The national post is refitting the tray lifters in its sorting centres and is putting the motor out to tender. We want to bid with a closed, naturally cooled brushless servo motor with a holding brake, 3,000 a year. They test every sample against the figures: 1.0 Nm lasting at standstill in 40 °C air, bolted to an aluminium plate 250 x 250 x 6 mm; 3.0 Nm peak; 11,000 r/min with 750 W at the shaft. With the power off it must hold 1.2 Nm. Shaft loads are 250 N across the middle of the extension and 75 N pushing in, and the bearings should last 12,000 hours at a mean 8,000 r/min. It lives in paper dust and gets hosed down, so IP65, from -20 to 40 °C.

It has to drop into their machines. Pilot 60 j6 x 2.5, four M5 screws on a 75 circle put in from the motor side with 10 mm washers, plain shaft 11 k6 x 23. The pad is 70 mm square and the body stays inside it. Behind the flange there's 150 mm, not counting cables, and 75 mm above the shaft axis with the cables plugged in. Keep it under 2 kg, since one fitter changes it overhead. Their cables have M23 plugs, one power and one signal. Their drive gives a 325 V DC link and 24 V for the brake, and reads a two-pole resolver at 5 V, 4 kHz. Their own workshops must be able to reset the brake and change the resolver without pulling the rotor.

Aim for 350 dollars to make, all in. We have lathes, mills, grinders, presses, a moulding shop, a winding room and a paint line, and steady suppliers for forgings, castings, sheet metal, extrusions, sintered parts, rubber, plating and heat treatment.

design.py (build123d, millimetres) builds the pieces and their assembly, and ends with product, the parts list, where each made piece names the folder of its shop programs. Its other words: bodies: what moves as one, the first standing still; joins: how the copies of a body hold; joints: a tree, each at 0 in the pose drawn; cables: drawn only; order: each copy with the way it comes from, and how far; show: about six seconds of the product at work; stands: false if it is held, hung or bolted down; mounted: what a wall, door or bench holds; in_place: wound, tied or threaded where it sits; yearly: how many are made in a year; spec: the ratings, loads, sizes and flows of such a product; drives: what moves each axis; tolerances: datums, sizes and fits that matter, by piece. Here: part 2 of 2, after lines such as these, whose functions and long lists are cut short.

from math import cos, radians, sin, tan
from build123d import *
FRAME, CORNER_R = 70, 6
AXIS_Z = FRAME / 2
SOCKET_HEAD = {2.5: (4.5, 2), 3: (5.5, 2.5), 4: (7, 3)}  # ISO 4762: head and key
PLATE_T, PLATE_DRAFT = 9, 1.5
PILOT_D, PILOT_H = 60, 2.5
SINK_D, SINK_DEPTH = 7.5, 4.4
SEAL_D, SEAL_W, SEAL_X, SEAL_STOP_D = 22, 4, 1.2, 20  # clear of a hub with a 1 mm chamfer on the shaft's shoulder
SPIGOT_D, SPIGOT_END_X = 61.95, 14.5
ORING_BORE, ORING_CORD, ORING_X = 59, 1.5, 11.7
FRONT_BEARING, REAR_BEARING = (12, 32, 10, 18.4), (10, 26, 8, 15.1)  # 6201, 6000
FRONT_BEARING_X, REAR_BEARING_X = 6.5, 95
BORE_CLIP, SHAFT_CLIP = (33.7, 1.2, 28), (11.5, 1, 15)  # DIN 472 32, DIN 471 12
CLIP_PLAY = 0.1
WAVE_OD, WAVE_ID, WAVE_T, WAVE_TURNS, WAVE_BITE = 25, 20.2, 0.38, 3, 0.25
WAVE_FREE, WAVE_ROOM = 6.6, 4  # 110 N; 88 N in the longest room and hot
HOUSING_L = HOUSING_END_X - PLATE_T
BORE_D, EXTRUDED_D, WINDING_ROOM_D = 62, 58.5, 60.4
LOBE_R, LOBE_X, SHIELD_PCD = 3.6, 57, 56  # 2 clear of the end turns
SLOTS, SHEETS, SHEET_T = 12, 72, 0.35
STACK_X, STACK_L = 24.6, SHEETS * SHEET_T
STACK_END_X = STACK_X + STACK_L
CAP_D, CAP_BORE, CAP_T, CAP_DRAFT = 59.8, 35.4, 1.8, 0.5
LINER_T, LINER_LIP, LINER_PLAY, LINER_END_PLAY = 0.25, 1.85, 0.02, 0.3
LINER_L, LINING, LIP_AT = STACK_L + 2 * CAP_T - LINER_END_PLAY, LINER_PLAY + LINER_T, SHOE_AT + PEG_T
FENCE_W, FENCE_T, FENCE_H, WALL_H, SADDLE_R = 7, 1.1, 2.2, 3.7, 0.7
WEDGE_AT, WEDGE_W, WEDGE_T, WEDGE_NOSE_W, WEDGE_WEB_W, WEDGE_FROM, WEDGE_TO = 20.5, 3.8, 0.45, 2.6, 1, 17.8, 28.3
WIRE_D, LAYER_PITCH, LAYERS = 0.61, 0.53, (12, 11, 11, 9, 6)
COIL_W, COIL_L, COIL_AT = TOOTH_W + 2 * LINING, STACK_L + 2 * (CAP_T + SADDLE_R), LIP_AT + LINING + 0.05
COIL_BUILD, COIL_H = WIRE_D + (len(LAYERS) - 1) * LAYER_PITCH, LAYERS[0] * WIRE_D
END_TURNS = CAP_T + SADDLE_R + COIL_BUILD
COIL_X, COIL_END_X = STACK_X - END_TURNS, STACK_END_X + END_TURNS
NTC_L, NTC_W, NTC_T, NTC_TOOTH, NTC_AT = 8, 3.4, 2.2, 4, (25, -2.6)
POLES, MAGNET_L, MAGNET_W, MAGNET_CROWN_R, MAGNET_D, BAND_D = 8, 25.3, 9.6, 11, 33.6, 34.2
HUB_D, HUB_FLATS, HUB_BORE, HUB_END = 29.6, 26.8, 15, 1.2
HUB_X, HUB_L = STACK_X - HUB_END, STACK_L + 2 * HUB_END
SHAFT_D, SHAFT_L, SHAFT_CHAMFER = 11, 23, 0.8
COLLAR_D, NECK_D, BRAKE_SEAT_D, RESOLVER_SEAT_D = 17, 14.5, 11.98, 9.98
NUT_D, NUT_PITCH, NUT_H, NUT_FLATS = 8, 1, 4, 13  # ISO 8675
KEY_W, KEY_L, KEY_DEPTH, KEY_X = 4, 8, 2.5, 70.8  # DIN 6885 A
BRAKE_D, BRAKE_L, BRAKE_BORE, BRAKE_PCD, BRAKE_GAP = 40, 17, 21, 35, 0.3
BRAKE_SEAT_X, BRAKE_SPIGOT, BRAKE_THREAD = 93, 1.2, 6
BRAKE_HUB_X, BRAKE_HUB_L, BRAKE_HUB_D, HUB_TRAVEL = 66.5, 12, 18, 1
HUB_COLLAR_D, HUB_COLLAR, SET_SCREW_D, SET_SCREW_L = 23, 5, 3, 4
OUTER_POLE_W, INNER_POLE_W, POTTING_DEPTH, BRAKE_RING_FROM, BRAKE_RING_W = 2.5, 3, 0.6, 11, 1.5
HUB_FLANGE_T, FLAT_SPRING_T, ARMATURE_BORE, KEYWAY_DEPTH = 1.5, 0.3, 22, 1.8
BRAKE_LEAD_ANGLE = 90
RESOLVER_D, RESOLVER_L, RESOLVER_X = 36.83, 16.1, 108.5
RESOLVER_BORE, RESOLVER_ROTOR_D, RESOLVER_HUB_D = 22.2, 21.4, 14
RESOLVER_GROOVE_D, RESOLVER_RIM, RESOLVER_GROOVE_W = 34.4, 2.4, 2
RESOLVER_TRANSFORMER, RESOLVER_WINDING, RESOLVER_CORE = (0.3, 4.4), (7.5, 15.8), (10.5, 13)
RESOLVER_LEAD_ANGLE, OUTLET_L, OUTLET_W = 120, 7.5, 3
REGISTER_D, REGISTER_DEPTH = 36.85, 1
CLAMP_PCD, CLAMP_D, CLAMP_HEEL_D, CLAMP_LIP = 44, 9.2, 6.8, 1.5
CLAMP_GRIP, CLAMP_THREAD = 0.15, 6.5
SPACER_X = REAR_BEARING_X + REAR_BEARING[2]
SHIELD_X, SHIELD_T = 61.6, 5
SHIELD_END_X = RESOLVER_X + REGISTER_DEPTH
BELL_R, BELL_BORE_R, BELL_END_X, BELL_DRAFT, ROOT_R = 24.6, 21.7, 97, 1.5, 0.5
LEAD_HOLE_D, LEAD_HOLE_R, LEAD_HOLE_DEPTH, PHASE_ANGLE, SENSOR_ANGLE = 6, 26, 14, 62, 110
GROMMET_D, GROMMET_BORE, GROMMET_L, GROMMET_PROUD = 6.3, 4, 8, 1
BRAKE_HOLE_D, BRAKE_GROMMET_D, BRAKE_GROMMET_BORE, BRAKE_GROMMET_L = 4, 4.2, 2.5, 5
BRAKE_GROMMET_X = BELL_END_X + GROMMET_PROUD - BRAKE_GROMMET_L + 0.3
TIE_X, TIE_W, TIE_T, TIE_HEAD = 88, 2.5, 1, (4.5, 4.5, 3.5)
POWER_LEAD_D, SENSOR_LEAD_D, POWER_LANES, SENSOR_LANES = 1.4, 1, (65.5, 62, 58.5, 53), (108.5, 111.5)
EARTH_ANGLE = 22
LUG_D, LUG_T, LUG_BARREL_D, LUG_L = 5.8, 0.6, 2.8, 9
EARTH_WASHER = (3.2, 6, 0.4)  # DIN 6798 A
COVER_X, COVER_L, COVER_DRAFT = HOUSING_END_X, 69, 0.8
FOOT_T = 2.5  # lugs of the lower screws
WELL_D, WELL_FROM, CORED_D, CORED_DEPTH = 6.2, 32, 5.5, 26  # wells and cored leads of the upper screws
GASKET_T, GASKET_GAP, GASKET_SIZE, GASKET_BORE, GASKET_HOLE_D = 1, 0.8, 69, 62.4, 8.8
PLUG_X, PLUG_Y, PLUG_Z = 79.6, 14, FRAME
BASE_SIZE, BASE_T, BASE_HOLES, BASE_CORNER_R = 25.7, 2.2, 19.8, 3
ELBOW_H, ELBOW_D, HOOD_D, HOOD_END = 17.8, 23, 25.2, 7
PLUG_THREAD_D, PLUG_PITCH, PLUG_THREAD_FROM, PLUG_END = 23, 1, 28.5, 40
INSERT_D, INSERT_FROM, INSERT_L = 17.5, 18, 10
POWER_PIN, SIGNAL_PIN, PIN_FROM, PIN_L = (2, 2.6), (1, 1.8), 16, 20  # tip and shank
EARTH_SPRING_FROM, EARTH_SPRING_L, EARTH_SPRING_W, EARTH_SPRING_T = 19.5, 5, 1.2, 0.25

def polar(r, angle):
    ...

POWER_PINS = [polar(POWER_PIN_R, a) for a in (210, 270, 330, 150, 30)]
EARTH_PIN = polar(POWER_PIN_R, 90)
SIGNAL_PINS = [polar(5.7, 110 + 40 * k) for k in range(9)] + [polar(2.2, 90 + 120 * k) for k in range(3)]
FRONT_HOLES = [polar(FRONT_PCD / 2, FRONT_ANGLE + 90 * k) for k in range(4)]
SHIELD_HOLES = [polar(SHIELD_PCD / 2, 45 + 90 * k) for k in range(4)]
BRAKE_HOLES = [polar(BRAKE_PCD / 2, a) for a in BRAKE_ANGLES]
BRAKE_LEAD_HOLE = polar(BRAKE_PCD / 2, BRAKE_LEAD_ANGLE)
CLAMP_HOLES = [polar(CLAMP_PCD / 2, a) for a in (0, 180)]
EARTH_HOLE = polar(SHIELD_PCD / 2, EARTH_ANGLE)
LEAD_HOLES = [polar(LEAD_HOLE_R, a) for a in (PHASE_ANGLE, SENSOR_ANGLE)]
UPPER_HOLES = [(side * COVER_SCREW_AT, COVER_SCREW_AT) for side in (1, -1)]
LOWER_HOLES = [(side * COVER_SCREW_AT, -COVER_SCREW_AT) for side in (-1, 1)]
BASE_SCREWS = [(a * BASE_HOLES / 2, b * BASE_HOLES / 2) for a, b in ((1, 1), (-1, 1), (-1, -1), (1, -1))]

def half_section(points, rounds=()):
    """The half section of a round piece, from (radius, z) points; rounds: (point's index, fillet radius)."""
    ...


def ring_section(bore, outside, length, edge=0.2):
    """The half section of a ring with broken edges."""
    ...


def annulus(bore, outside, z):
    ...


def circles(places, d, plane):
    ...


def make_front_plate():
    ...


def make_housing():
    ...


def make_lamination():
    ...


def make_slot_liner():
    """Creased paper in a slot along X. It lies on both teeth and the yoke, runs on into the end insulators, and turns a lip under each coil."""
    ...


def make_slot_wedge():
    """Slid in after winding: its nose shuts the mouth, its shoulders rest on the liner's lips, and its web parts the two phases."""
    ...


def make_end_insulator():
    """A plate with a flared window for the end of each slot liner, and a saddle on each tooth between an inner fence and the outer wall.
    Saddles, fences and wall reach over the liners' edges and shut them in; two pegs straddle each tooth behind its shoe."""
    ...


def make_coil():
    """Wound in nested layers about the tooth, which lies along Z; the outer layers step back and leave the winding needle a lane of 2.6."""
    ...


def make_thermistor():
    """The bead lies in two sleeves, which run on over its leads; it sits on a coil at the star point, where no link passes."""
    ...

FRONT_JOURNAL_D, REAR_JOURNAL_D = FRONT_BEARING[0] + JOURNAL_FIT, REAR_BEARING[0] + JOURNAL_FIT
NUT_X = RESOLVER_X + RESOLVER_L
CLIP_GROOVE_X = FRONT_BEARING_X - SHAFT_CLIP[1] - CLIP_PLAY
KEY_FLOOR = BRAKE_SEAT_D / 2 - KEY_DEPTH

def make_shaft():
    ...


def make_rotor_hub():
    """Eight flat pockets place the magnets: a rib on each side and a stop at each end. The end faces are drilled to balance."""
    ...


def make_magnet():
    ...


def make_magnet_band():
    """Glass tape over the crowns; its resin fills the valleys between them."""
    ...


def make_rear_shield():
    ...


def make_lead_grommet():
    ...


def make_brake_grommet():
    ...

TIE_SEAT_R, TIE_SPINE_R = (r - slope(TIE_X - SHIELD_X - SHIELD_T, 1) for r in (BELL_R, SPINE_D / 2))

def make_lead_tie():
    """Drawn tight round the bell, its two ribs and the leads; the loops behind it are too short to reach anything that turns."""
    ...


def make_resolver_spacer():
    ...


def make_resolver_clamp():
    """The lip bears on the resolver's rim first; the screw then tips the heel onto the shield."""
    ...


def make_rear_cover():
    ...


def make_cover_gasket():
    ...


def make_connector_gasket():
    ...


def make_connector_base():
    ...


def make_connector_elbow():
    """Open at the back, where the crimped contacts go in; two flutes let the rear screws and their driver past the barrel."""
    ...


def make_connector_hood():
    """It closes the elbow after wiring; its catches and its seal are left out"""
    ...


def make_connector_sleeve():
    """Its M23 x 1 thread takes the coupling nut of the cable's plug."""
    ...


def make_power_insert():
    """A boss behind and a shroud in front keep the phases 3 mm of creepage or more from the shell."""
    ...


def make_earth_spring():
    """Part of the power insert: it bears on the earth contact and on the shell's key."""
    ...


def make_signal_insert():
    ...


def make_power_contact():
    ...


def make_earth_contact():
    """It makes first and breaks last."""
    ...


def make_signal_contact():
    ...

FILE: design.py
# ---------------------------------------------------------------- bought: brake and resolver

def make_brake_magnet():
    """Outer pole, potted coil and inner pole face the armature; a spigot centres the back, where the leads leave."""
    r, bore, spigot = BRAKE_D / 2, BRAKE_BORE / 2, REAR_BEARING[1] / 2 - 0.02
    with BuildPart() as magnet:
        revolve(half_section([(bore, 0), (r, 0), (r, BRAKE_L - 0.3), (r - 0.3, BRAKE_L), (spigot, BRAKE_L), (spigot, BRAKE_L + BRAKE_SPIGOT), (bore, BRAKE_L + BRAKE_SPIGOT)]))
        extrude(annulus(BRAKE_BORE + 2 * INNER_POLE_W, BRAKE_D - 2 * OUTER_POLE_W, 0), amount=POTTING_DEPTH, mode=Mode.SUBTRACT)
        # The permanent magnet shows as a sunk ring
        extrude(annulus(BRAKE_D - 0.8, BRAKE_D + 1, BRAKE_RING_FROM), amount=BRAKE_RING_W, mode=Mode.SUBTRACT)
        extrude(circles(BRAKE_HOLES, 2.5, Plane.XY.offset(BRAKE_L)), amount=-BRAKE_THREAD, mode=Mode.SUBTRACT)
    return magnet.part


def make_brake_armature():
    """Keyed hub with its collar and flange, flat spring and armature ring."""
    bore, spring = FRONT_BEARING[0], HUB_COLLAR + HUB_FLANGE_T
    face = BRAKE_SEAT_X - BRAKE_L - BRAKE_GAP - BRAKE_HUB_X
    with BuildPart() as armature:
        extrude(annulus(bore, BRAKE_HUB_D, 0), amount=BRAKE_HUB_L)
        extrude(annulus(BRAKE_HUB_D, HUB_COLLAR_D, 0), amount=HUB_COLLAR)
        extrude(annulus(BRAKE_HUB_D, BRAKE_D - 4, HUB_COLLAR), amount=HUB_FLANGE_T)
        extrude(annulus(ARMATURE_BORE, BRAKE_D - 8, spring), amount=FLAT_SPRING_T)
        extrude(annulus(ARMATURE_BORE, BRAKE_D, spring + FLAT_SPRING_T), amount=face - spring - FLAT_SPRING_T)
        with BuildSketch():
            Rectangle(KEY_W, bore / 2 + KEYWAY_DEPTH, align=(Align.CENTER, Align.MIN))
        extrude(amount=BRAKE_HUB_L, mode=Mode.SUBTRACT)
        extrude(circles([(0, HUB_COLLAR / 2)], SET_SCREW_D, Plane.XZ), amount=-HUB_COLLAR_D, mode=Mode.SUBTRACT)
    return armature.part


def make_resolver_stator():
    with BuildPart() as stator:
        revolve(ring_section(RESOLVER_BORE, RESOLVER_D, RESOLVER_L))
        for start in (RESOLVER_RIM, RESOLVER_L - RESOLVER_RIM - RESOLVER_GROOVE_W):
            extrude(annulus(RESOLVER_GROOVE_D, RESOLVER_D + 1, start), amount=RESOLVER_GROOVE_W, mode=Mode.SUBTRACT)
        # Outlet of the six leads
        way = polar(1, RESOLVER_LEAD_ANGLE)
        with BuildSketch(Plane((*polar(RESOLVER_D / 2 - 1, RESOLVER_LEAD_ANGLE), RESOLVER_L / 2), x_dir=(0, 0, 1), z_dir=(*way, 0))):
            SlotOverall(OUTLET_L, OUTLET_W, rotation=90)
        extrude(amount=2)
    return stator.part


def make_resolver_rotor():
    """Rotary transformer, rotor winding and its core on a steel sleeve."""
    with BuildPart() as rotor:
        extrude(annulus(REAR_BEARING[0], RESOLVER_HUB_D, 0), amount=RESOLVER_L)
        for (start, end), d in ((RESOLVER_TRANSFORMER, RESOLVER_ROTOR_D), (RESOLVER_WINDING, RESOLVER_ROTOR_D - 1.6), (RESOLVER_CORE, RESOLVER_ROTOR_D)):
            extrude(annulus(RESOLVER_HUB_D, d, start), amount=end - start)
    return rotor.part


# ---------------------------------------------------------------- bought: standard parts

def inner_ring(bearing):
    with BuildPart() as ring:
        revolve(ring_section(bearing[0], bearing[3], bearing[2], 0.3))
    return ring.part


def outer_ring(bearing):
    with BuildPart() as ring:
        revolve(ring_section(bearing[3] + 0.6, bearing[1], bearing[2], 0.3))
    return ring.part


def make_front_bearing_inner():
    return inner_ring(FRONT_BEARING)


def make_front_bearing_outer():
    return outer_ring(FRONT_BEARING)


def make_rear_bearing_inner():
    return inner_ring(REAR_BEARING)


def make_rear_bearing_outer():
    return outer_ring(REAR_BEARING)


def circlip(size, gap_angle, eye):
    """An open ring with an eye for the pliers at each end."""
    groove, thickness, edge = size
    eyes = [polar(edge / 2 + (0.3 if edge > groove else -0.3), 90 + side * gap_angle) for side in (1, -1)]
    with BuildPart() as clip:
        with BuildSketch():
            Circle(max(groove, edge) / 2)
            Circle(min(groove, edge) / 2, mode=Mode.SUBTRACT)
            Polygon((0, 0), polar(groove, 90 - gap_angle / 2), polar(groove, 90 + gap_angle / 2), align=None, mode=Mode.SUBTRACT)
            with Locations(*eyes):
                Circle(eye)
                Circle(eye / 2, mode=Mode.SUBTRACT)
        extrude(amount=thickness)
    return clip.part


def make_bore_circlip():
    return circlip(BORE_CLIP, 18, 2)


def make_shaft_circlip():
    return circlip(SHAFT_CLIP, 20, 1.5)


def make_wave_washer():
    """Wound crest to crest, and so soft that it presses the rotor forward with more than the rated thrust in any room."""
    waves, lap = 4, 0.1
    rise = ((WAVE_ROOM + 2 * WAVE_BITE + (WAVE_TURNS - 1) * lap) / WAVE_TURNS - WAVE_T) / 2
    pitch = 2 * rise + WAVE_T - lap
    with BuildPart() as turn:
        for first in range(0, 360, 360 // waves):
            for angle in range(first, first + 360 // waves + 1, 9):
                middle = (*polar((WAVE_OD + WAVE_ID) / 4, angle), rise * cos(radians(waves * angle)))
                with BuildSketch(Plane(middle, x_dir=(*polar(1, angle), 0), z_dir=(*polar(1, angle - 90), 0))):
                    Rectangle(WAVE_OD - WAVE_ID, WAVE_T)
            loft()
    with BuildPart() as washer:
        with Locations(*[Location((0, 0, WAVE_ROOM / 2 + (k - (WAVE_TURNS - 1) / 2) * pitch), (0, 0, k * 180 / waves)) for k in range(WAVE_TURNS)]):
            add(turn.part)
        extrude(annulus(WAVE_ID, WAVE_OD, -WAVE_ROOM), amount=3 * WAVE_ROOM, mode=Mode.INTERSECT)
    return washer.part


def make_shaft_seal():
    bore, r = FRONT_BEARING[0] / 2, SEAL_D / 2
    with BuildPart() as seal:
        revolve(half_section([(bore + 0.8, 0), (r, 0), (r, SEAL_W - 0.4), (r - 0.4, SEAL_W), (r - 1.4, SEAL_W), (r - 1.4, 1.4), (bore + 1.8, 1.4), (bore + 1.8, SEAL_W - 0.5), (bore + 0.6, SEAL_W - 0.5),
                              (bore, SEAL_W - 1), (bore, SEAL_W - 1.5), (bore + 0.8, 1.4)]))
    return seal.part


def make_o_ring():
    with BuildPart() as ring:
        Torus((ORING_BORE + ORING_CORD) / 2, ORING_CORD / 2)
    return ring.part


def make_key():
    with BuildPart() as key:
        with BuildSketch(Plane((0, 0, 0), x_dir=(0, 0, 1), z_dir=(0, 1, 0))):
            SlotOverall(KEY_L, KEY_W)
        extrude(amount=KEY_W)
    return key.part


def make_set_screw():
    r = SET_SCREW_D / 2
    with BuildPart() as screw:
        revolve(half_section([(0, -SET_SCREW_L), (0.76 * r, -SET_SCREW_L), (r, 0.24 * r - SET_SCREW_L), (r, 0), (0, 0)]))
        with BuildSketch():
            RegularPolygon(r / 2, 6, major_radius=False)
        extrude(amount=-r, mode=Mode.SUBTRACT)
    return screw.part


def make_resolver_nut():
    with BuildPart() as nut:
        with BuildSketch():
            RegularPolygon(NUT_FLATS / 2, 6, major_radius=False)
        extrude(amount=NUT_H)
        revolve(half_section([(NUT_D / 2, 0), (NUT_FLATS / 2, 0), (NUT_FLATS / 2 + 1.2, 0.8), (NUT_FLATS / 2 + 1.2, NUT_H - 0.8), (NUT_FLATS / 2, NUT_H), (NUT_D / 2, NUT_H)]), mode=Mode.INTERSECT)
    return nut.part


def make_earth_lug():
    """A ring terminal, bent up so that its barrel lies along the bell."""
    with BuildPart() as lug:
        with BuildSketch():
            with Locations((0, LUG_D / 2)):
                Rectangle(LUG_BARREL_D, LUG_D * 0.6)
            Circle(LUG_D / 2)
            Circle(1.6, mode=Mode.SUBTRACT)
        extrude(amount=LUG_T)
        extrude(circles([(0, LUG_D * 0.8)], LUG_BARREL_D - 0.2, Plane.XY), amount=LUG_L)
    return lug.part


def make_earth_washer():
    with BuildPart() as washer:
        extrude(annulus(*EARTH_WASHER[:2], 0), amount=EARTH_WASHER[2])
    return washer.part


def cap_screw(d, length):
    head, key = SOCKET_HEAD[d]
    with BuildPart() as screw:
        revolve(half_section([(0, -length), (0.38 * d, -length), (d / 2, 0.12 * d - length), (d / 2, 0), (head / 2, 0), (head / 2, 0.9 * d), (head / 2 - 0.1 * d, d), (0, d)]))
        with BuildSketch(Plane.XY.offset(d)):
            RegularPolygon(key / 2, 6, major_radius=False)
        extrude(amount=-0.55 * d, mode=Mode.SUBTRACT)
    return screw.part


def make_front_screw():
    return cap_screw(4, 12)


def make_upper_cover_screw():
    return cap_screw(3, 40)


def make_shield_screw():
    return cap_screw(3, 10)


def make_short_screw():
    return cap_screw(3, 8)


def make_earth_screw():
    return cap_screw(3, 5)


def make_brake_screw():
    return cap_screw(2.5, 8)


def make_connector_screw():
    return cap_screw(2.5, 6)


# ---------------------------------------------------------------- places

def station(x, at=(0, 0), turn=0, flip=False):
    """The place of a piece whose Z lies along the shaft."""
    return Plane((x, at[0], AXIS_Z + at[1]), x_dir=(0, 1, 0), z_dir=(1, 0, 0)).location * Rot(0, 0, turn) * Rot(180 * flip, 0, 0)


def on_platform(side, at=(0, 0), z=0):
    """side 1 is the power connector, -1 the signal connector."""
    return Location((PLUG_X + at[0], side * PLUG_Y + at[1], PLUG_Z + z))


def in_barrel(side, x, at=(0, 0)):
    return station(PLUG_X + x, (side * PLUG_Y + at[0], PLUG_Z + ELBOW_H - AXIS_Z + at[1]))


STACK_MIDDLE_X = STACK_X + STACK_L / 2
TOOTH_ANGLES = [k * 360 / SLOTS for k in range(SLOTS)]
SIDES = (1, -1)
KEY_TURN = 180  # the key faces the shield's window

if __name__ == "__main__":
    lamination, insulator, coil, magnet = make_lamination(), make_end_insulator(), make_coil(), make_magnet()
    front_screw, upper_screw, shield_screw = make_front_screw(), make_upper_cover_screw(), make_shield_screw()
    short_screw, brake_screw, connector_screw = make_short_screw(), make_brake_screw(), make_connector_screw()
    liner, wedge, clamp, grommet = make_slot_liner(), make_slot_wedge(), make_resolver_clamp(), make_lead_grommet()
    gasket, base, elbow, hood, sleeve = make_connector_gasket(), make_connector_base(), make_connector_elbow(), make_connector_hood(), make_connector_sleeve()
    power_contact, signal_contact = make_power_contact(), make_signal_contact()
    squeeze = (GASKET_T - GASKET_GAP) / 2
    assembly = Compound(children=[
        station(PLATE_T) * make_housing(),  # Housing-1
        station(0) * make_front_plate(),  # Front plate-1
        station(ORING_X) * make_o_ring(),  # O-ring-1
        *[station(SINK_DEPTH, at, flip=True) * front_screw for at in FRONT_HOLES],  # Front screw, thread lock
        station(SEAL_X) * make_shaft_seal(),  # Shaft seal-1
        station(FRONT_BEARING_X) * make_front_bearing_outer(),  # Front bearing outer ring-1
        station(FRONT_BEARING_X) * make_front_bearing_inner(),  # Front bearing inner ring-1
        station(FRONT_BEARING_X + FRONT_BEARING[2]) * make_bore_circlip(),  # Bore circlip-1
        *[station(STACK_X + k * SHEET_T) * lamination for k in range(SHEETS)],  # Stator lamination
        station(STACK_X, flip=True) * insulator,  # End insulator-1
        station(STACK_END_X) * insulator,  # End insulator-2
        *[station(STACK_MIDDLE_X, turn=a + 180 / SLOTS) * liner for a in TOOTH_ANGLES],  # Slot liner
        *[station(STACK_MIDDLE_X, polar(COIL_AT, a), a) * Rot(0, 90, 0) * coil for a in TOOTH_ANGLES],  # Stator coil
        *[station(STACK_MIDDLE_X, polar(WEDGE_AT, a + 180 / SLOTS), a + 180 / SLOTS) * Rot(0, 90, 0) * wedge for a in TOOTH_ANGLES],  # Slot wedge
        station(COIL_END_X, turn=TOOTH_ANGLES[NTC_TOOTH]) * Pos(*NTC_AT) * make_thermistor(),  # Thermistor-1
        station(0, turn=KEY_TURN) * make_shaft(),  # Shaft-1
        station(HUB_X) * make_rotor_hub(),  # Rotor hub-1
        *[station(STACK_MIDDLE_X, turn=k * 360 / POLES) * magnet for k in range(POLES)],  # Rotor magnet
        station(STACK_MIDDLE_X) * make_magnet_band(),  # Magnet band-1
        station(CLIP_GROOVE_X + CLIP_PLAY) * make_shaft_circlip(),  # Shaft circlip-1
        station(KEY_X, turn=KEY_TURN) * Pos(0, KEY_FLOOR) * make_key(),  # Brake key-1
        station(BRAKE_HUB_X, turn=KEY_TURN) * make_brake_armature(),  # Brake armature-1
        station(BRAKE_HUB_X + HUB_COLLAR / 2, turn=KEY_TURN) * Pos(0, KEY_FLOOR + KEY_W + SET_SCREW_L) * Rot(-90, 0, 0) * make_set_screw(),  # Brake set screw, thread lock-1
        station(BRAKE_SEAT_X - BRAKE_L) * make_brake_magnet(),  # Brake magnet-1
        *[station(BELL_END_X, at) * brake_screw for at in BRAKE_HOLES],  # Brake screw, thread lock
        station(SHIELD_X) * make_rear_shield(),  # Rear shield-1
        *[station(SHIELD_X + SHIELD_T, at) * shield_screw for at in SHIELD_HOLES],  # Shield screw, thread lock
        station(SHIELD_X + SHIELD_T, EARTH_HOLE, EARTH_ANGLE + 3) * make_earth_lug(),  # Earth lug-1
        station(SHIELD_X + SHIELD_T + LUG_T, EARTH_HOLE) * make_earth_washer(),  # Earth washer-1
        station(SHIELD_X + SHIELD_T + LUG_T + EARTH_WASHER[2], EARTH_HOLE) * make_earth_screw(),  # Earth screw-1
        *[station(SHIELD_X - GROMMET_PROUD, at) * grommet for at in LEAD_HOLES],  # Lead grommet
        station(BRAKE_GROMMET_X, BRAKE_LEAD_HOLE) * make_brake_grommet(),  # Brake grommet-1
        station(TIE_X) * make_lead_tie(),  # Lead tie-1
        station(REAR_BEARING_X) * make_rear_bearing_outer(),  # Rear bearing outer ring-1
        station(REAR_BEARING_X) * make_rear_bearing_inner(),  # Rear bearing inner ring-1
        station(SPACER_X) * make_wave_washer(),  # Wave washer-1
        station(SPACER_X) * make_resolver_spacer(),  # Resolver spacer-1
        station(RESOLVER_X) * make_resolver_rotor(),  # Resolver rotor-1
        station(NUT_X) * make_resolver_nut(),  # Resolver nut, thread lock-1
        station(RESOLVER_X) * make_resolver_stator(),  # Resolver stator-1
        *[station(SHIELD_END_X + CLAMP_GRIP, at) * clamp for at in CLAMP_HOLES],  # Resolver clamp
        *[station(RESOLVER_X + RESOLVER_RIM + CLAMP_LIP, at) * short_screw for at in CLAMP_HOLES],  # Clamp screw, thread lock
        station(COVER_X + squeeze - GASKET_T) * make_cover_gasket(),  # Cover gasket-1
        station(COVER_X) * make_rear_cover(),  # Rear cover-1
        *[station(COVER_X + WELL_FROM, at) * upper_screw for at in UPPER_HOLES],  # Upper cover screw, thread lock
        *[station(COVER_X + FOOT_T, at) * short_screw for at in LOWER_HOLES],  # Lower cover screw, thread lock
        *[on_platform(side, z=squeeze - GASKET_T) * gasket for side in SIDES],  # Connector gasket
        *[on_platform(side) * base for side in SIDES],  # Connector base
        *[on_platform(side, at, BASE_T) * connector_screw for side in SIDES for at in BASE_SCREWS],  # Connector screw, thread lock
        *[on_platform(side) * elbow for side in SIDES],  # Connector elbow
        *[on_platform(side) * hood for side in SIDES],  # Connector hood
        *[in_barrel(side, 0) * sleeve for side in SIDES],  # Connector sleeve
        in_barrel(1, INSERT_FROM) * make_power_insert(),  # Power insert-1
        in_barrel(1, EARTH_SPRING_FROM) * make_earth_spring(),  # Earth spring-1
        in_barrel(-1, INSERT_FROM) * make_signal_insert(),  # Signal insert-1
        *[in_barrel(1, PIN_FROM, at) * power_contact for at in POWER_PINS],  # Power contact
        in_barrel(1, PIN_FROM, EARTH_PIN) * make_earth_contact(),  # Earth contact-1
        *[in_barrel(-1, PIN_FROM, at) * signal_contact for at in SIGNAL_PINS],  # Signal contact
    ])


# ---------------------------------------------------------------- wiring

REARWARD, FORWARD, UP, DOWN = (1, 0, 0), (-1, 0, 0), (0, 0, 1), (0, 0, -1)
LEAD_BEND, LEAD_RETURN_R, LOOP_X = 4.4, 30.4, 110
LINK_D, LINK_RADII, LINK_HEIGHTS, STAR_R = 0.9, (22.1, 24.1, 26.1), (2.7, 1.8, 0.9), 27.2

COIL_START, COIL_FINISH = (CAP_T + SADDLE_R + WIRE_D, COIL_AT + 0.7, 0), (END_TURNS - 0.5, COIL_AT + COIL_H - 0.5, 2.7)  # beyond the stack, along the tooth, across it
LUG_END = tuple(Vector(EARTH_HOLE) + Vector(polar(LUG_D * 0.8, EARTH_ANGLE + 93)))[:2]


def point(x, at, way):
    return ["stator", [x, at[0], AXIS_Z + at[1]], list(way)]


def outward(angle):
    return (0, *polar(1, angle))


def beside(at, distance, angle):
    return tuple(Vector(at) + Vector(polar(distance, angle)))[:2]


def on_tooth(tooth, along, across):
    angle = tooth * 360 / SLOTS
    return beside(polar(along, angle), across, angle + 90)


def jumper(a, b, end_b, radius, height):
    """A sleeved link over the front end turns, from the finish of the coil on tooth a back to one end of that on tooth b."""
    step = 360 / SLOTS
    over = [point(COIL_X - height, polar(radius, angle), outward(angle - 90)) for angle in (step * (k - 0.5) for k in range(a, b, -1))]
    return {"d": LINK_D, "finish": "copper", "through": [point(STACK_X - COIL_FINISH[0], on_tooth(a, COIL_FINISH[1], -COIL_FINISH[2]), (-1, *polar(1, a * step - 90))), *over,
                                                         point(STACK_X - end_b[0], on_tooth(b, *end_b[1:]), (1, *polar(1, b * step - 90)))]}


def to_grommet(x, start, end):
    """From the winding, across the end turns if the way is long, and through a grommet in the shield."""
    mouth, across = SHIELD_X - GROMMET_PROUD, Vector(end) - Vector(start)
    way, bend = across.normalized(), (mouth - x) / 2
    over = [point(x + bend, tuple(p), (0, way.X, way.Y)) for p in (Vector(start) + way * bend, Vector(end) - way * bend)] if across.length > 2 * bend else []
    return [point(x, start, REARWARD), *over, point(mouth, end, REARWARD), point(mouth + GROMMET_L, end, REARWARD)]


def service_loop(angle, d):
    """Under the tie, along the bell and back under the roof: slack enough to draw the cover right off."""
    tied, low = polar(TIE_SEAT_R + d / 2, angle), LEAD_RETURN_R - 2 * LEAD_BEND
    return [point(TIE_X, tied, REARWARD), point(BELL_END_X + 1, tied, REARWARD), point(LOOP_X, polar(low, angle), REARWARD), point(LOOP_X + LEAD_BEND, polar(low + LEAD_BEND, angle), outward(angle)),
            point(LOOP_X, polar(LEAD_RETURN_R, angle), FORWARD), point(BELL_END_X + 3, polar(LEAD_RETURN_R, angle), FORWARD)]


def to_contact(side, pin):
    """Up through the port and round the elbow into the back of a contact."""
    x, y, top = PLUG_X - 0.7 * pin[1], side * PLUG_Y + 0.8 * pin[0], PLUG_Z - AXIS_Z
    bend, level = LEAD_BEND + 2, top + ELBOW_H + pin[1]
    return [point(x + bend, (y, top - bend - 1), FORWARD), point(x, (y, top - 1), UP), point(x, (y, level - bend), UP), point(x + bend, (y, level), REARWARD),
            point(PLUG_X + PIN_FROM, (side * PLUG_Y + pin[0], level), REARWARD)]


def lead(d, colour, *runs):
    return {"d": d, "finish": colour + " plastic", "through": [p for run in runs for p in run]}


def phase_lead(k, colour):
    through = beside(LEAD_HOLES[0], 0.85, PHASE_ANGLE + 60 + 120 * k)
    return lead(POWER_LEAD_D, colour, to_grommet(STACK_END_X + COIL_START[0], on_tooth(3 - k, *COIL_START[1:]), through), service_loop(POWER_LANES[k], POWER_LEAD_D), to_contact(1, POWER_PINS[k]))


def brake_lead(k, colour):
    """From the magnet's back, through the grommet in the bell's floor and out between two webs."""
    hole, lane, mouth = beside(BRAKE_LEAD_HOLE, 1.1 * (0.5 - k), BRAKE_LEAD_ANGLE + 90), 72.5 - 2.5 * k, BRAKE_GROMMET_X + BRAKE_GROMMET_L
    return lead(SENSOR_LEAD_D, colour, [point(BRAKE_SEAT_X, hole, REARWARD), point(mouth, hole, REARWARD), point(mouth + LEAD_BEND + 1, beside(hole, LEAD_BEND + 1, BRAKE_LEAD_ANGLE - 15), outward(50)),
                                        point(mouth - 1, polar(LEAD_RETURN_R - 1.5, lane), FORWARD)], to_contact(1, POWER_PINS[3 + k]))


def resolver_lead(k, colour):
    """A bow lets the stator turn to its commutation angle; the way to the port is no longer with the cover drawn off."""
    x, rise = RESOLVER_X + RESOLVER_L / 2, LEAD_RETURN_R - RESOLVER_D / 2 - 2
    out, high = (beside(polar(RESOLVER_D / 2 + 1 + up, RESOLVER_LEAD_ANGLE), 1.05 * (k - 2.5), RESOLVER_LEAD_ANGLE + 90) for up in (0, rise))
    return lead(0.8, colour, [point(x, out, outward(RESOLVER_LEAD_ANGLE)), point(x - rise, high, FORWARD), point(BELL_END_X + 3, high, FORWARD)], to_contact(-1, SIGNAL_PINS[(0, 5, 4, 1, 3, 2)[k]]))


def thermistor_lead(k, pin):
    side = 2 * k - 1
    start, through = on_tooth(NTC_TOOTH, NTC_AT[0], NTC_AT[1] - 2 + 0.6 * side), beside(LEAD_HOLES[1], 0.6 * side, SENSOR_ANGLE + 90)
    return lead(SENSOR_LEAD_D, "white", to_grommet(COIL_END_X + NTC_T, start, through), service_loop(SENSOR_LANES[k], SENSOR_LEAD_D), to_contact(-1, SIGNAL_PINS[pin]))


def copies(name, count):
    return [f"{name}-{k + 1}" for k in range(count)]


def put(names, way=REARWARD, travel=30, **more):
    return {"put": [names] if isinstance(names, str) else names, "from": list(way), "travel": travel, **more}


def made(folder, material, finish):
    return {"folder": folder, "material": material, "finish": finish}


def bought(name, material, finish, **more):
    return {"bought": name, "material": material, "finish": finish, **more}


LAMINATIONS, LINERS, COILS, MAGNETS = copies("Stator lamination", SHEETS), copies("Slot liner", SLOTS), copies("Stator coil", SLOTS), copies("Rotor magnet", POLES)
WEDGES, POWER_CONTACTS, SIGNAL_CONTACTS = copies("Slot wedge", SLOTS), [*copies("Power contact", len(POWER_PINS)), "Earth contact-1"], copies("Signal contact", len(SIGNAL_PINS))
RECEPTACLE = "angled receptacle housing, thread M23 x 1, flange 25.7, IP67"
POWER_INSERT = "M23 size 1 power insert, 5 poles and earth, 630 V 28 A"
BEARING_6201, BEARING_6000 = (f"deep-groove ball bearing {size}-2Z/C3, greased for life" for size in (6201, 6000))
# The lasting torque holds at standstill and 40 C, with the flange on an aluminium plate 250 x 250 x 6: the class F winding then loses 60 W and reaches about 130 C.
# At top speed the iron's losses leave 0.65 Nm, or 750 W.
RATED_NM, PEAK_NM, RPM = 1, 3, 11000

product = {
    "name": "Brushless servo motor, 70 mm flange, with resolver and holding brake",
    "yearly": 3000,
    "pieces": {
        "Housing": made("housing", "aluminium 6063-T6", "black paint"),
        "Front plate": made("front_plate", "aluminium A380", "aluminium"),
        "Rear shield": made("rear_shield", "aluminium A380", "aluminium"),
        "Rear cover": made("rear_cover", "aluminium A380", "black paint"),
        "Stator lamination": made("stator_lamination", "electrical steel M270-35A", "steel"),
        "Slot wedge": made("slot_wedge", "PPS-GF40", "#c9b48a plastic"),
        "End insulator": made("end_insulator", "PPS-GF40", "#c9b48a plastic"),
        "Shaft": made("shaft", "alloy steel 42CrMo4", "steel"),
        "Rotor hub": made("rotor_hub", "alloy steel 42CrMo4", "steel"),
        "Resolver spacer": made("resolver_spacer", "free-cutting steel 11SMnPb30", "steel"),
        "Resolver clamp": made("resolver_clamp", "free-cutting steel 11SMnPb30", "zinc steel"),
        "Cover gasket": made("cover_gasket", "rubber NBR", "black rubber"),
        # Paper, wire and tape are bought on reels; the maker's inserter cuts and creases the liners, and coils and band are wound in place
        "Slot liner": bought(f"aramid insulating paper {LINER_T} x {LINER_L:g}, 220 C, cut to length and creased", "aramid paper", "#e8e2cf plastic", grams=0.2),
        "Stator coil": bought(f"enamelled copper magnet wire 0.56 mm, grade 2, class F, {sum(LAYERS)} turns wound on the tooth", "copper", "copper", grams=8.3),
        "Rotor magnet": bought(f"NdFeB N42UH loaf magnet {MAGNET_L} x {MAGNET_W} x 3.4, crown R{MAGNET_CROWN_R}, coated", "neodymium", "nickel", grams=5.5),
        "Magnet band": bought("resin-impregnated glass banding tape 0.3 x 25", "glass fibre", "#b9a24f plastic", grams=3.6),
        "Thermistor": bought("NTC winding thermistor 220 kohm, 155 C, in a double polyimide sleeve, reinforced insulation tested at 4 kV", "polyimide", "blue plastic", grams=0.1),
        "Front bearing outer ring": bought(BEARING_6201, "bearing steel 100Cr6", "steel", grams=27),
        "Front bearing inner ring": bought(BEARING_6201, "bearing steel 100Cr6", "steel", grams=10),
        "Rear bearing outer ring": bought(BEARING_6000, "bearing steel 100Cr6", "steel", grams=14),
        "Rear bearing inner ring": bought(BEARING_6000, "bearing steel 100Cr6", "steel", grams=5),
        "Bore circlip": bought("circlip DIN 472 32 x 1.2", "spring steel", "blackened steel", flexible=True),
        "Shaft circlip": bought("circlip DIN 471 12 x 1", "spring steel", "blackened steel", flexible=True),
        "Wave washer": bought(f"crest-to-crest wave spring {WAVE_OD} x {WAVE_ID} x {WAVE_T}, {WAVE_TURNS} turns, free height {WAVE_FREE}, 110 N at {WAVE_ROOM}", "spring steel", "blackened steel", flexible=True),
        "Shaft seal": bought("rotary shaft seal 12 x 22 x 4, single lip without spring", "rubber FKM", "black rubber", grams=2),
        "O-ring": {"bought": "ORING 59x1.5", "material": "rubber NBR"},
        "Brake magnet": bought("permanent-magnet holding brake 1.5 N m, 24 V 10 W, magnet body", "steel", "zinc steel", grams=116,
                               threads=[{"male": False, "d": 2.5, "pitch": 0.45, "from": [*at, BRAKE_L], "to": [*at, BRAKE_L - BRAKE_THREAD]} for at in BRAKE_HOLES]),
        "Brake armature": bought("permanent-magnet holding brake 1.5 N m, armature with spring and hub", "steel", "blackened steel", grams=45,
                                 threads=[{"male": False, "d": SET_SCREW_D, "pitch": 0.5, "from": [0, HUB_COLLAR_D / 2, HUB_COLLAR / 2], "to": [0, FRONT_BEARING[0] / 2 + KEYWAY_DEPTH, HUB_COLLAR / 2]}]),
        "Brake key": bought("parallel key DIN 6885 A 4 x 4 x 8", "steel C45", "steel"),
        "Brake set screw, thread lock": {"bought": "ISO4026 M3x4"},
        "Resolver stator": bought("frameless two-pole resolver size 15, 5 V 4 kHz, stator", "steel", "steel", grams=65),
        "Resolver rotor": bought("frameless two-pole resolver size 15, rotor with 10 mm bore", "steel", "copper", grams=25),
        "Resolver nut, thread lock": bought("thin nut, fine pitch, ISO 8675 M8 x 1", "steel", "zinc steel",
                                            threads=[{"male": False, "d": NUT_D, "pitch": NUT_PITCH, "from": [0, 0, 0], "to": [0, 0, NUT_H]}]),
        "Earth lug": bought("ring terminal M3, 0.75 mm2, bent 90 degrees", "copper", "tin"),
        "Earth washer": bought("serrated lock washer DIN 6798 A 3.2", "spring steel", "zinc steel"),
        "Lead grommet": bought("silicone sleeve 4 x 6.3, cut to 8", "silicone", "#b5452c rubber"),
        "Brake grommet": bought("silicone sleeve 2.5 x 4.2, cut to 5", "silicone", "#b5452c rubber"),
        "Lead tie": bought("cable tie 2.5 x 200, ETFE, 170 C", "ETFE", "blue plastic", grams=0.8, flexible=True),
        "Front screw, thread lock": {"bought": "ISO4762 M4x12", "finish": "zinc steel"},
        "Upper cover screw, thread lock": {"bought": "ISO4762 M3x40", "finish": "blackened steel"},
        "Lower cover screw, thread lock": {"bought": "ISO4762 M3x8", "finish": "blackened steel"},
        "Shield screw, thread lock": {"bought": "ISO4762 M3x10"},
        "Earth screw": {"bought": "ISO4762 M3x5"},
        "Clamp screw, thread lock": {"bought": "ISO4762 M3x8"},
        "Brake screw, thread lock": {"bought": "ISO4762 M2.5x8"},
        "Connector screw, thread lock": {"bought": "ISO4762 M2.5x6", "finish": "blackened steel"},
        "Connector gasket": bought("flat sealing ring 18 x 23 x 1, 60 Shore A", "rubber NBR", "black rubber"),
        "Connector base": bought(RECEPTACLE, "zinc", "black paint", grams=9),
        "Connector elbow": bought(RECEPTACLE, "zinc", "black paint", grams=36),
        "Connector hood": bought(RECEPTACLE, "zinc", "black paint", grams=8),
        "Connector sleeve": bought(RECEPTACLE, "brass", "nickel", grams=16,
                                   threads=[{"male": True, "d": PLUG_THREAD_D, "pitch": PLUG_PITCH, "from": [0, 0, PLUG_END], "to": [0, 0, PLUG_THREAD_FROM]}]),
        "Power insert": bought(POWER_INSERT, "PA6-GF30 V0", "#8a3324 plastic", grams=4.1),
        "Earth spring": bought(POWER_INSERT, "phosphor bronze", "nickel", flexible=True),
        "Signal insert": bought("M23 signal insert, 12 poles, 160 V 7 A", "PBT-GF30 V0", "#d8d2b8 plastic", grams=2.8),
        "Power contact": bought("crimp pin contact 2 mm, gold plated", "brass", "gold", grams=0.7),
        "Earth contact": bought("crimp pin contact 2 mm, long, leading earth, gold plated", "brass", "gold", grams=0.75),
        "Signal contact": bought("crimp pin contact 1 mm, gold plated", "brass", "gold", grams=0.3),
    },
    "bodies": {
        "stator": ["Housing-1"],
        "rotor": ["Shaft-1", "Rotor hub-1", *MAGNETS, "Magnet band-1", "Front bearing inner ring-1", "Rear bearing inner ring-1", "Shaft circlip-1",
                  "Brake key-1", "Brake armature-1", "Brake set screw, thread lock-1", "Resolver spacer-1", "Resolver rotor-1", "Resolver nut, thread lock-1"],
    },
    # The sheets carry a bonding varnish, and hot-cured epoxy holds the stack in the housing; impregnating resin sets insulators, liners, coils and wedges and fills the laps.
    "joins": [
        *[[a, b, "glue"] for a, b in zip(LAMINATIONS, LAMINATIONS[1:])],
        *[[sheet, "Housing-1", "glue"] for sheet in LAMINATIONS],
        *[[liner, "End insulator-2", "glue"] for liner in LINERS],
        *[[wedge, liner, "glue"] for wedge, liner in zip(WEDGES, LINERS)],
        ["End insulator-1", LAMINATIONS[0], "glue"], ["End insulator-2", LAMINATIONS[-1], "glue"],
        *[[coil, "End insulator-2", "glue"] for coil in COILS],
        ["Thermistor-1", COILS[NTC_TOOTH], "glue"],
        ["Rotor hub-1", "Shaft-1", "press"],
        *[[magnet, "Rotor hub-1", "glue"] for magnet in MAGNETS],
        *[["Magnet band-1", magnet, "glue"] for magnet in MAGNETS],
        ["Front bearing inner ring-1", "Shaft-1", "press"], ["Rear bearing inner ring-1", "Shaft-1", "press"],
        ["Shaft seal-1", "Front plate-1", "press"],  # rim and lip are drawn as fitted, without their oversize
        *[[grommet, "Rear shield-1", "press"] for grommet in (*copies("Lead grommet", 2), "Brake grommet-1")],
        ["Lead tie-1", "Rear shield-1", "tie"],
        # Inserts and contacts click in behind the connector's own latches and come out with its release tool
        ["Power insert-1", "Connector sleeve-1", "press"], ["Signal insert-1", "Connector sleeve-2", "press"],
        *[[pin, "Power insert-1", "press"] for pin in POWER_CONTACTS],
        *[[pin, "Signal insert-1", "press"] for pin in SIGNAL_CONTACTS],
    ],
    "joints": [{"name": "shaft", "type": "hinge", "on": "stator", "moves": "rotor", "at": [0, 0, AXIS_Z], "axis": [1, 0, 0]}],
    "drives": [{"joint": "shaft", "by": ["Stator coil-1", "Rotor magnet-1"], "rated": RATED_NM, "peak": PEAK_NM, "speed": RPM * 6, "brake": True}],
    # Supplies, all from the servo drive in its cabinet:
    #   motor: inverter on a 325 V DC link, 3.7 A lasting, 12.5 A peak; power contacts 1, 2 and 3, 0.75 mm2, to coils 4, 3 and 2; four coils in series a phase, in star
    #   brake: the drive's 24 V output, 0.42 A, off to hold; power contacts 4 and 5
    #   earth: the leading earth contact to the lug on the rear shield, and by its spring to the connector's shell
    #   resolver: 5 V 4 kHz 50 mA excitation, sine and cosine pairs to the drive's resolver input; six signal contacts
    #   thermistor: the drive's temperature input; two signal contacts
    # Fuses, current limit and the stop button are the drive's: a stop takes the torque off and drops the brake.
    # The stator's leads are laced to the end turns and set in their grommets with silicone
    "cables": [
        *[jumper(first - 3 * k, first - 3 * k - 3, COIL_START, radius, height) for first, radius, height in zip((3, 2, 1), LINK_RADII, LINK_HEIGHTS) for k in range(3)],
        *[jumper(tooth, tooth - 1, COIL_FINISH, STAR_R, LINK_HEIGHTS[0]) for tooth in (6, 5)],
        *[phase_lead(k, colour) for k, colour in enumerate(("brown", "black", "blue"))],
        *[brake_lead(k, colour) for k, colour in enumerate(("red", "white"))],
        lead(POWER_LEAD_D, "green", [point(SHIELD_X + SHIELD_T + LUG_L, LUG_END, REARWARD)], service_loop(POWER_LANES[3], POWER_LEAD_D), to_contact(1, EARTH_PIN)),
        *[resolver_lead(k, colour) for k, colour in enumerate(("red", "black", "yellow", "blue", "white", "orange"))],
        thermistor_lead(0, 7), thermistor_lead(1, 6),
    ],
    "order": [
        {"group": "wound stator", "steps": [
            {"put": LAMINATIONS[:1]}, *[put(sheet, travel=5) for sheet in LAMINATIONS[1:]],
            put("End insulator-1", FORWARD, 20), put(LINERS, travel=35), put("End insulator-2", travel=20),
            {"put": COILS, "in_place": "wound"}, put(WEDGES, travel=35), put("Thermistor-1", travel=5)]},
        {"group": "rotor", "steps": [
            {"put": ["Shaft-1"]}, put("Rotor hub-1", travel=100),
            *[put(magnet, (0, *polar(1, k * 360 / POLES)), 10) for k, magnet in enumerate(MAGNETS)],
            {"put": ["Magnet band-1"], "in_place": "wound"}]},  # then cured, magnetised and balanced
        {"group": "front end", "steps": [
            {"put": ["Front plate-1"]}, put(["Front bearing outer ring-1", "Front bearing inner ring-1"], travel=20), put("Bore circlip-1", travel=10),
            put("@rotor", travel=50), put("Shaft circlip-1", FORWARD, 35), put("O-ring-1", travel=120)]},
        {"group": "rear end", "steps": [
            {"put": ["Rear shield-1"]}, put("Wave washer-1", FORWARD, 50), put(copies("Lead grommet", 2), FORWARD, 12), put("Brake grommet-1", travel=20)]},
        {"put": ["Housing-1"]},
        put("@wound stator", FORWARD, 50),
        put("@front end", FORWARD, 125), put(copies("Front screw, thread lock", 4), FORWARD, 20),
        # The brake's magnet clings to its armature while the rear bearing is pressed on by its inner ring, with the shaft's nose on the anvil.
        put("Brake key-1", DOWN, 10), put("Brake armature-1", travel=65), put("Brake magnet-1", travel=60), put(["Rear bearing outer ring-1", "Rear bearing inner ring-1"], travel=40),
        # The shield slides over the bearing, and three screws draw the magnet to its seat; with these out it slides off again.
        put("@rear end", travel=70), put(copies("Shield screw, thread lock", 4), travel=55), put(copies("Brake screw, thread lock", 3), travel=20),
        # With the brake released, the hub is pushed onto a 0.3 feeler and locked, both through the window.
        put("Brake set screw, thread lock-1", DOWN, 25),
        put("Earth lug-1", travel=45), put("Earth washer-1", travel=45), put("Earth screw-1", travel=50), {"put": ["Lead tie-1"], "in_place": "tied"},
        put("Resolver spacer-1"), put("Resolver rotor-1"), put("Resolver nut, thread lock-1", travel=10), put("Resolver stator-1"),
        put("Resolver clamp-1", (0, 1, 0), 10), put("Resolver clamp-2", (0, -1, 0), 10), put(copies("Clamp screw, thread lock", 2)),
        # The leads, cut to length and with their contacts crimped on, are passed out through the ports while the cover is still off.
        put("Cover gasket-1", travel=70), put("Rear cover-1", travel=70), put(copies("Upper cover screw, thread lock", 2), travel=80), put(copies("Lower cover screw, thread lock", 2), travel=80),
        # Each receptacle goes over its leads with the hood off; the contacts click in from the open back.
        put(copies("Connector gasket", 2), UP, 10), *[put([f"Connector {part}-{k}" for part in ("base", "elbow", "sleeve")], UP, 15) for k in (1, 2)],
        put(copies("Connector screw, thread lock", 8), UP, 35), put(["Power insert-1", "Earth spring-1"]), put("Signal insert-1"),
        put(POWER_CONTACTS, FORWARD, 55), put(SIGNAL_CONTACTS, FORWARD, 55), put(copies("Connector hood", 2), UP, 30),
        put("Shaft seal-1", FORWARD, 35),
    ],
    "show": [{"move": {"shaft": 90}, "seconds": 0.7}, {"move": {"shaft": -180}, "seconds": 1}, {"move": {"shaft": 1440}, "seconds": 3, "steady": True}, {"move": {"shaft": 0}, "seconds": 1.5}],
    "spec": {
        "size": [COVER_X + COVER_L + SHAFT_L, FRAME, 101],
        "grams": 1600,  # an estimate, with the brake
        "mates": [["Front plate-1", "PCD 75"], ["Connector sleeve-1", "M23x1"], ["Connector sleeve-2", "M23x1"]],
        "volts": 325, "watts": 750, "ip": 65, "rpm": RPM, "celsius": [-20, 40],  # DC link, and power at the shaft
        "loads": [{"on": "Shaft-1", "newtons": 250, "way": [0, 0, -1], "at": [-SHAFT_L / 2, 0, AXIS_Z]}, {"on": "Shaft-1", "newtons": 75, "way": [1, 0, 0], "at": [-SHAFT_L, 0, AXIS_Z]},
                  {"joint": "shaft", "newton_metres": PEAK_NM}],
    },
    "tolerances": {
        "Front plate": {"datums": [[0, FRAME / 2 - 2, PLATE_T], [SPIGOT_D / 2, 0, SPIGOT_END_X - 1]], "features": [
            {"at": [PILOT_D / 2, 0, -1], "size": [-0.007, 0.012], "position": 0.04},  # j6
            {"at": [SPIGOT_D / 2, 0, SPIGOT_END_X - 1], "size": "h7"},
            {"at": [FRONT_BEARING[1] / 2, 0, FRONT_BEARING_X + 2], "size": "H7", "position": 0.03, "ra": 0.8},
            {"at": [FRONT_BEARING[1] / 2 - 1, 0, FRONT_BEARING_X], "place": 0.05}]},
        "Housing": {"datums": [[0, FRAME / 2 - 2, 0], [BORE_D / 2, 0, STACK_X - PLATE_T]], "features": [
            {"at": [BORE_D / 2, 0, STACK_X - PLATE_T], "size": "H7"},
            {"at": [BORE_D / 2, 0, HOUSING_L - 2], "size": "H7", "position": 0.03},
            {"at": [BORE_D / 2 - 0.8, 0, SHIELD_X - PLATE_T], "place": 0.05}]},
        "Rear shield": {"datums": [[0, -SHIELD_PCD / 2, 0], [SPIGOT_D / 2, 0, SHIELD_T / 2]], "features": [
            {"at": [SPIGOT_D / 2, 0, SHIELD_T / 2], "size": "h7"},
            {"at": [REGISTER_D / 2, 0, SHIELD_END_X - SHIELD_X - REGISTER_DEPTH / 2], "size": "H7", "position": 0.03},
            {"at": [REAR_BEARING[1] / 2, 0, REAR_BEARING_X - SHIELD_X + 2], "size": "H7", "position": 0.03, "ra": 0.8},
            {"at": [REAR_BEARING[1] / 2 - 1, 0, SPACER_X + WAVE_ROOM - SHIELD_X], "place": 0.05}]},
        "Shaft": {"datums": [[COLLAR_D / 2 - 1, 0, FRONT_BEARING_X + FRONT_BEARING[2]], [FRONT_JOURNAL_D / 2, 0, FRONT_BEARING_X + 2]], "features": [
            {"at": [SHAFT_D / 2, 0, -SHAFT_L / 2], "size": [0, 0.012], "ra": 0.8},  # k6, +0.001 to +0.012
            {"at": [FRONT_JOURNAL_D / 2, 0, FRONT_BEARING_X + 2], "size": [-0.004, 0.004], "ra": 0.4},  # 12 k5
            {"at": [REAR_JOURNAL_D / 2, 0, REAR_BEARING_X + 2], "size": [-0.004, 0.002], "ra": 0.4},  # 10 k5
            {"at": [REAR_JOURNAL_D / 2 + 0.4, 0, REAR_BEARING_X], "place": 0.05}]},
        "Rotor hub": {"features": [{"at": [HUB_BORE / 2, 0, HUB_L / 2], "size": "H7"}]},
    },
    "stands": False,
    "mounted": ["Front plate-1"],
}
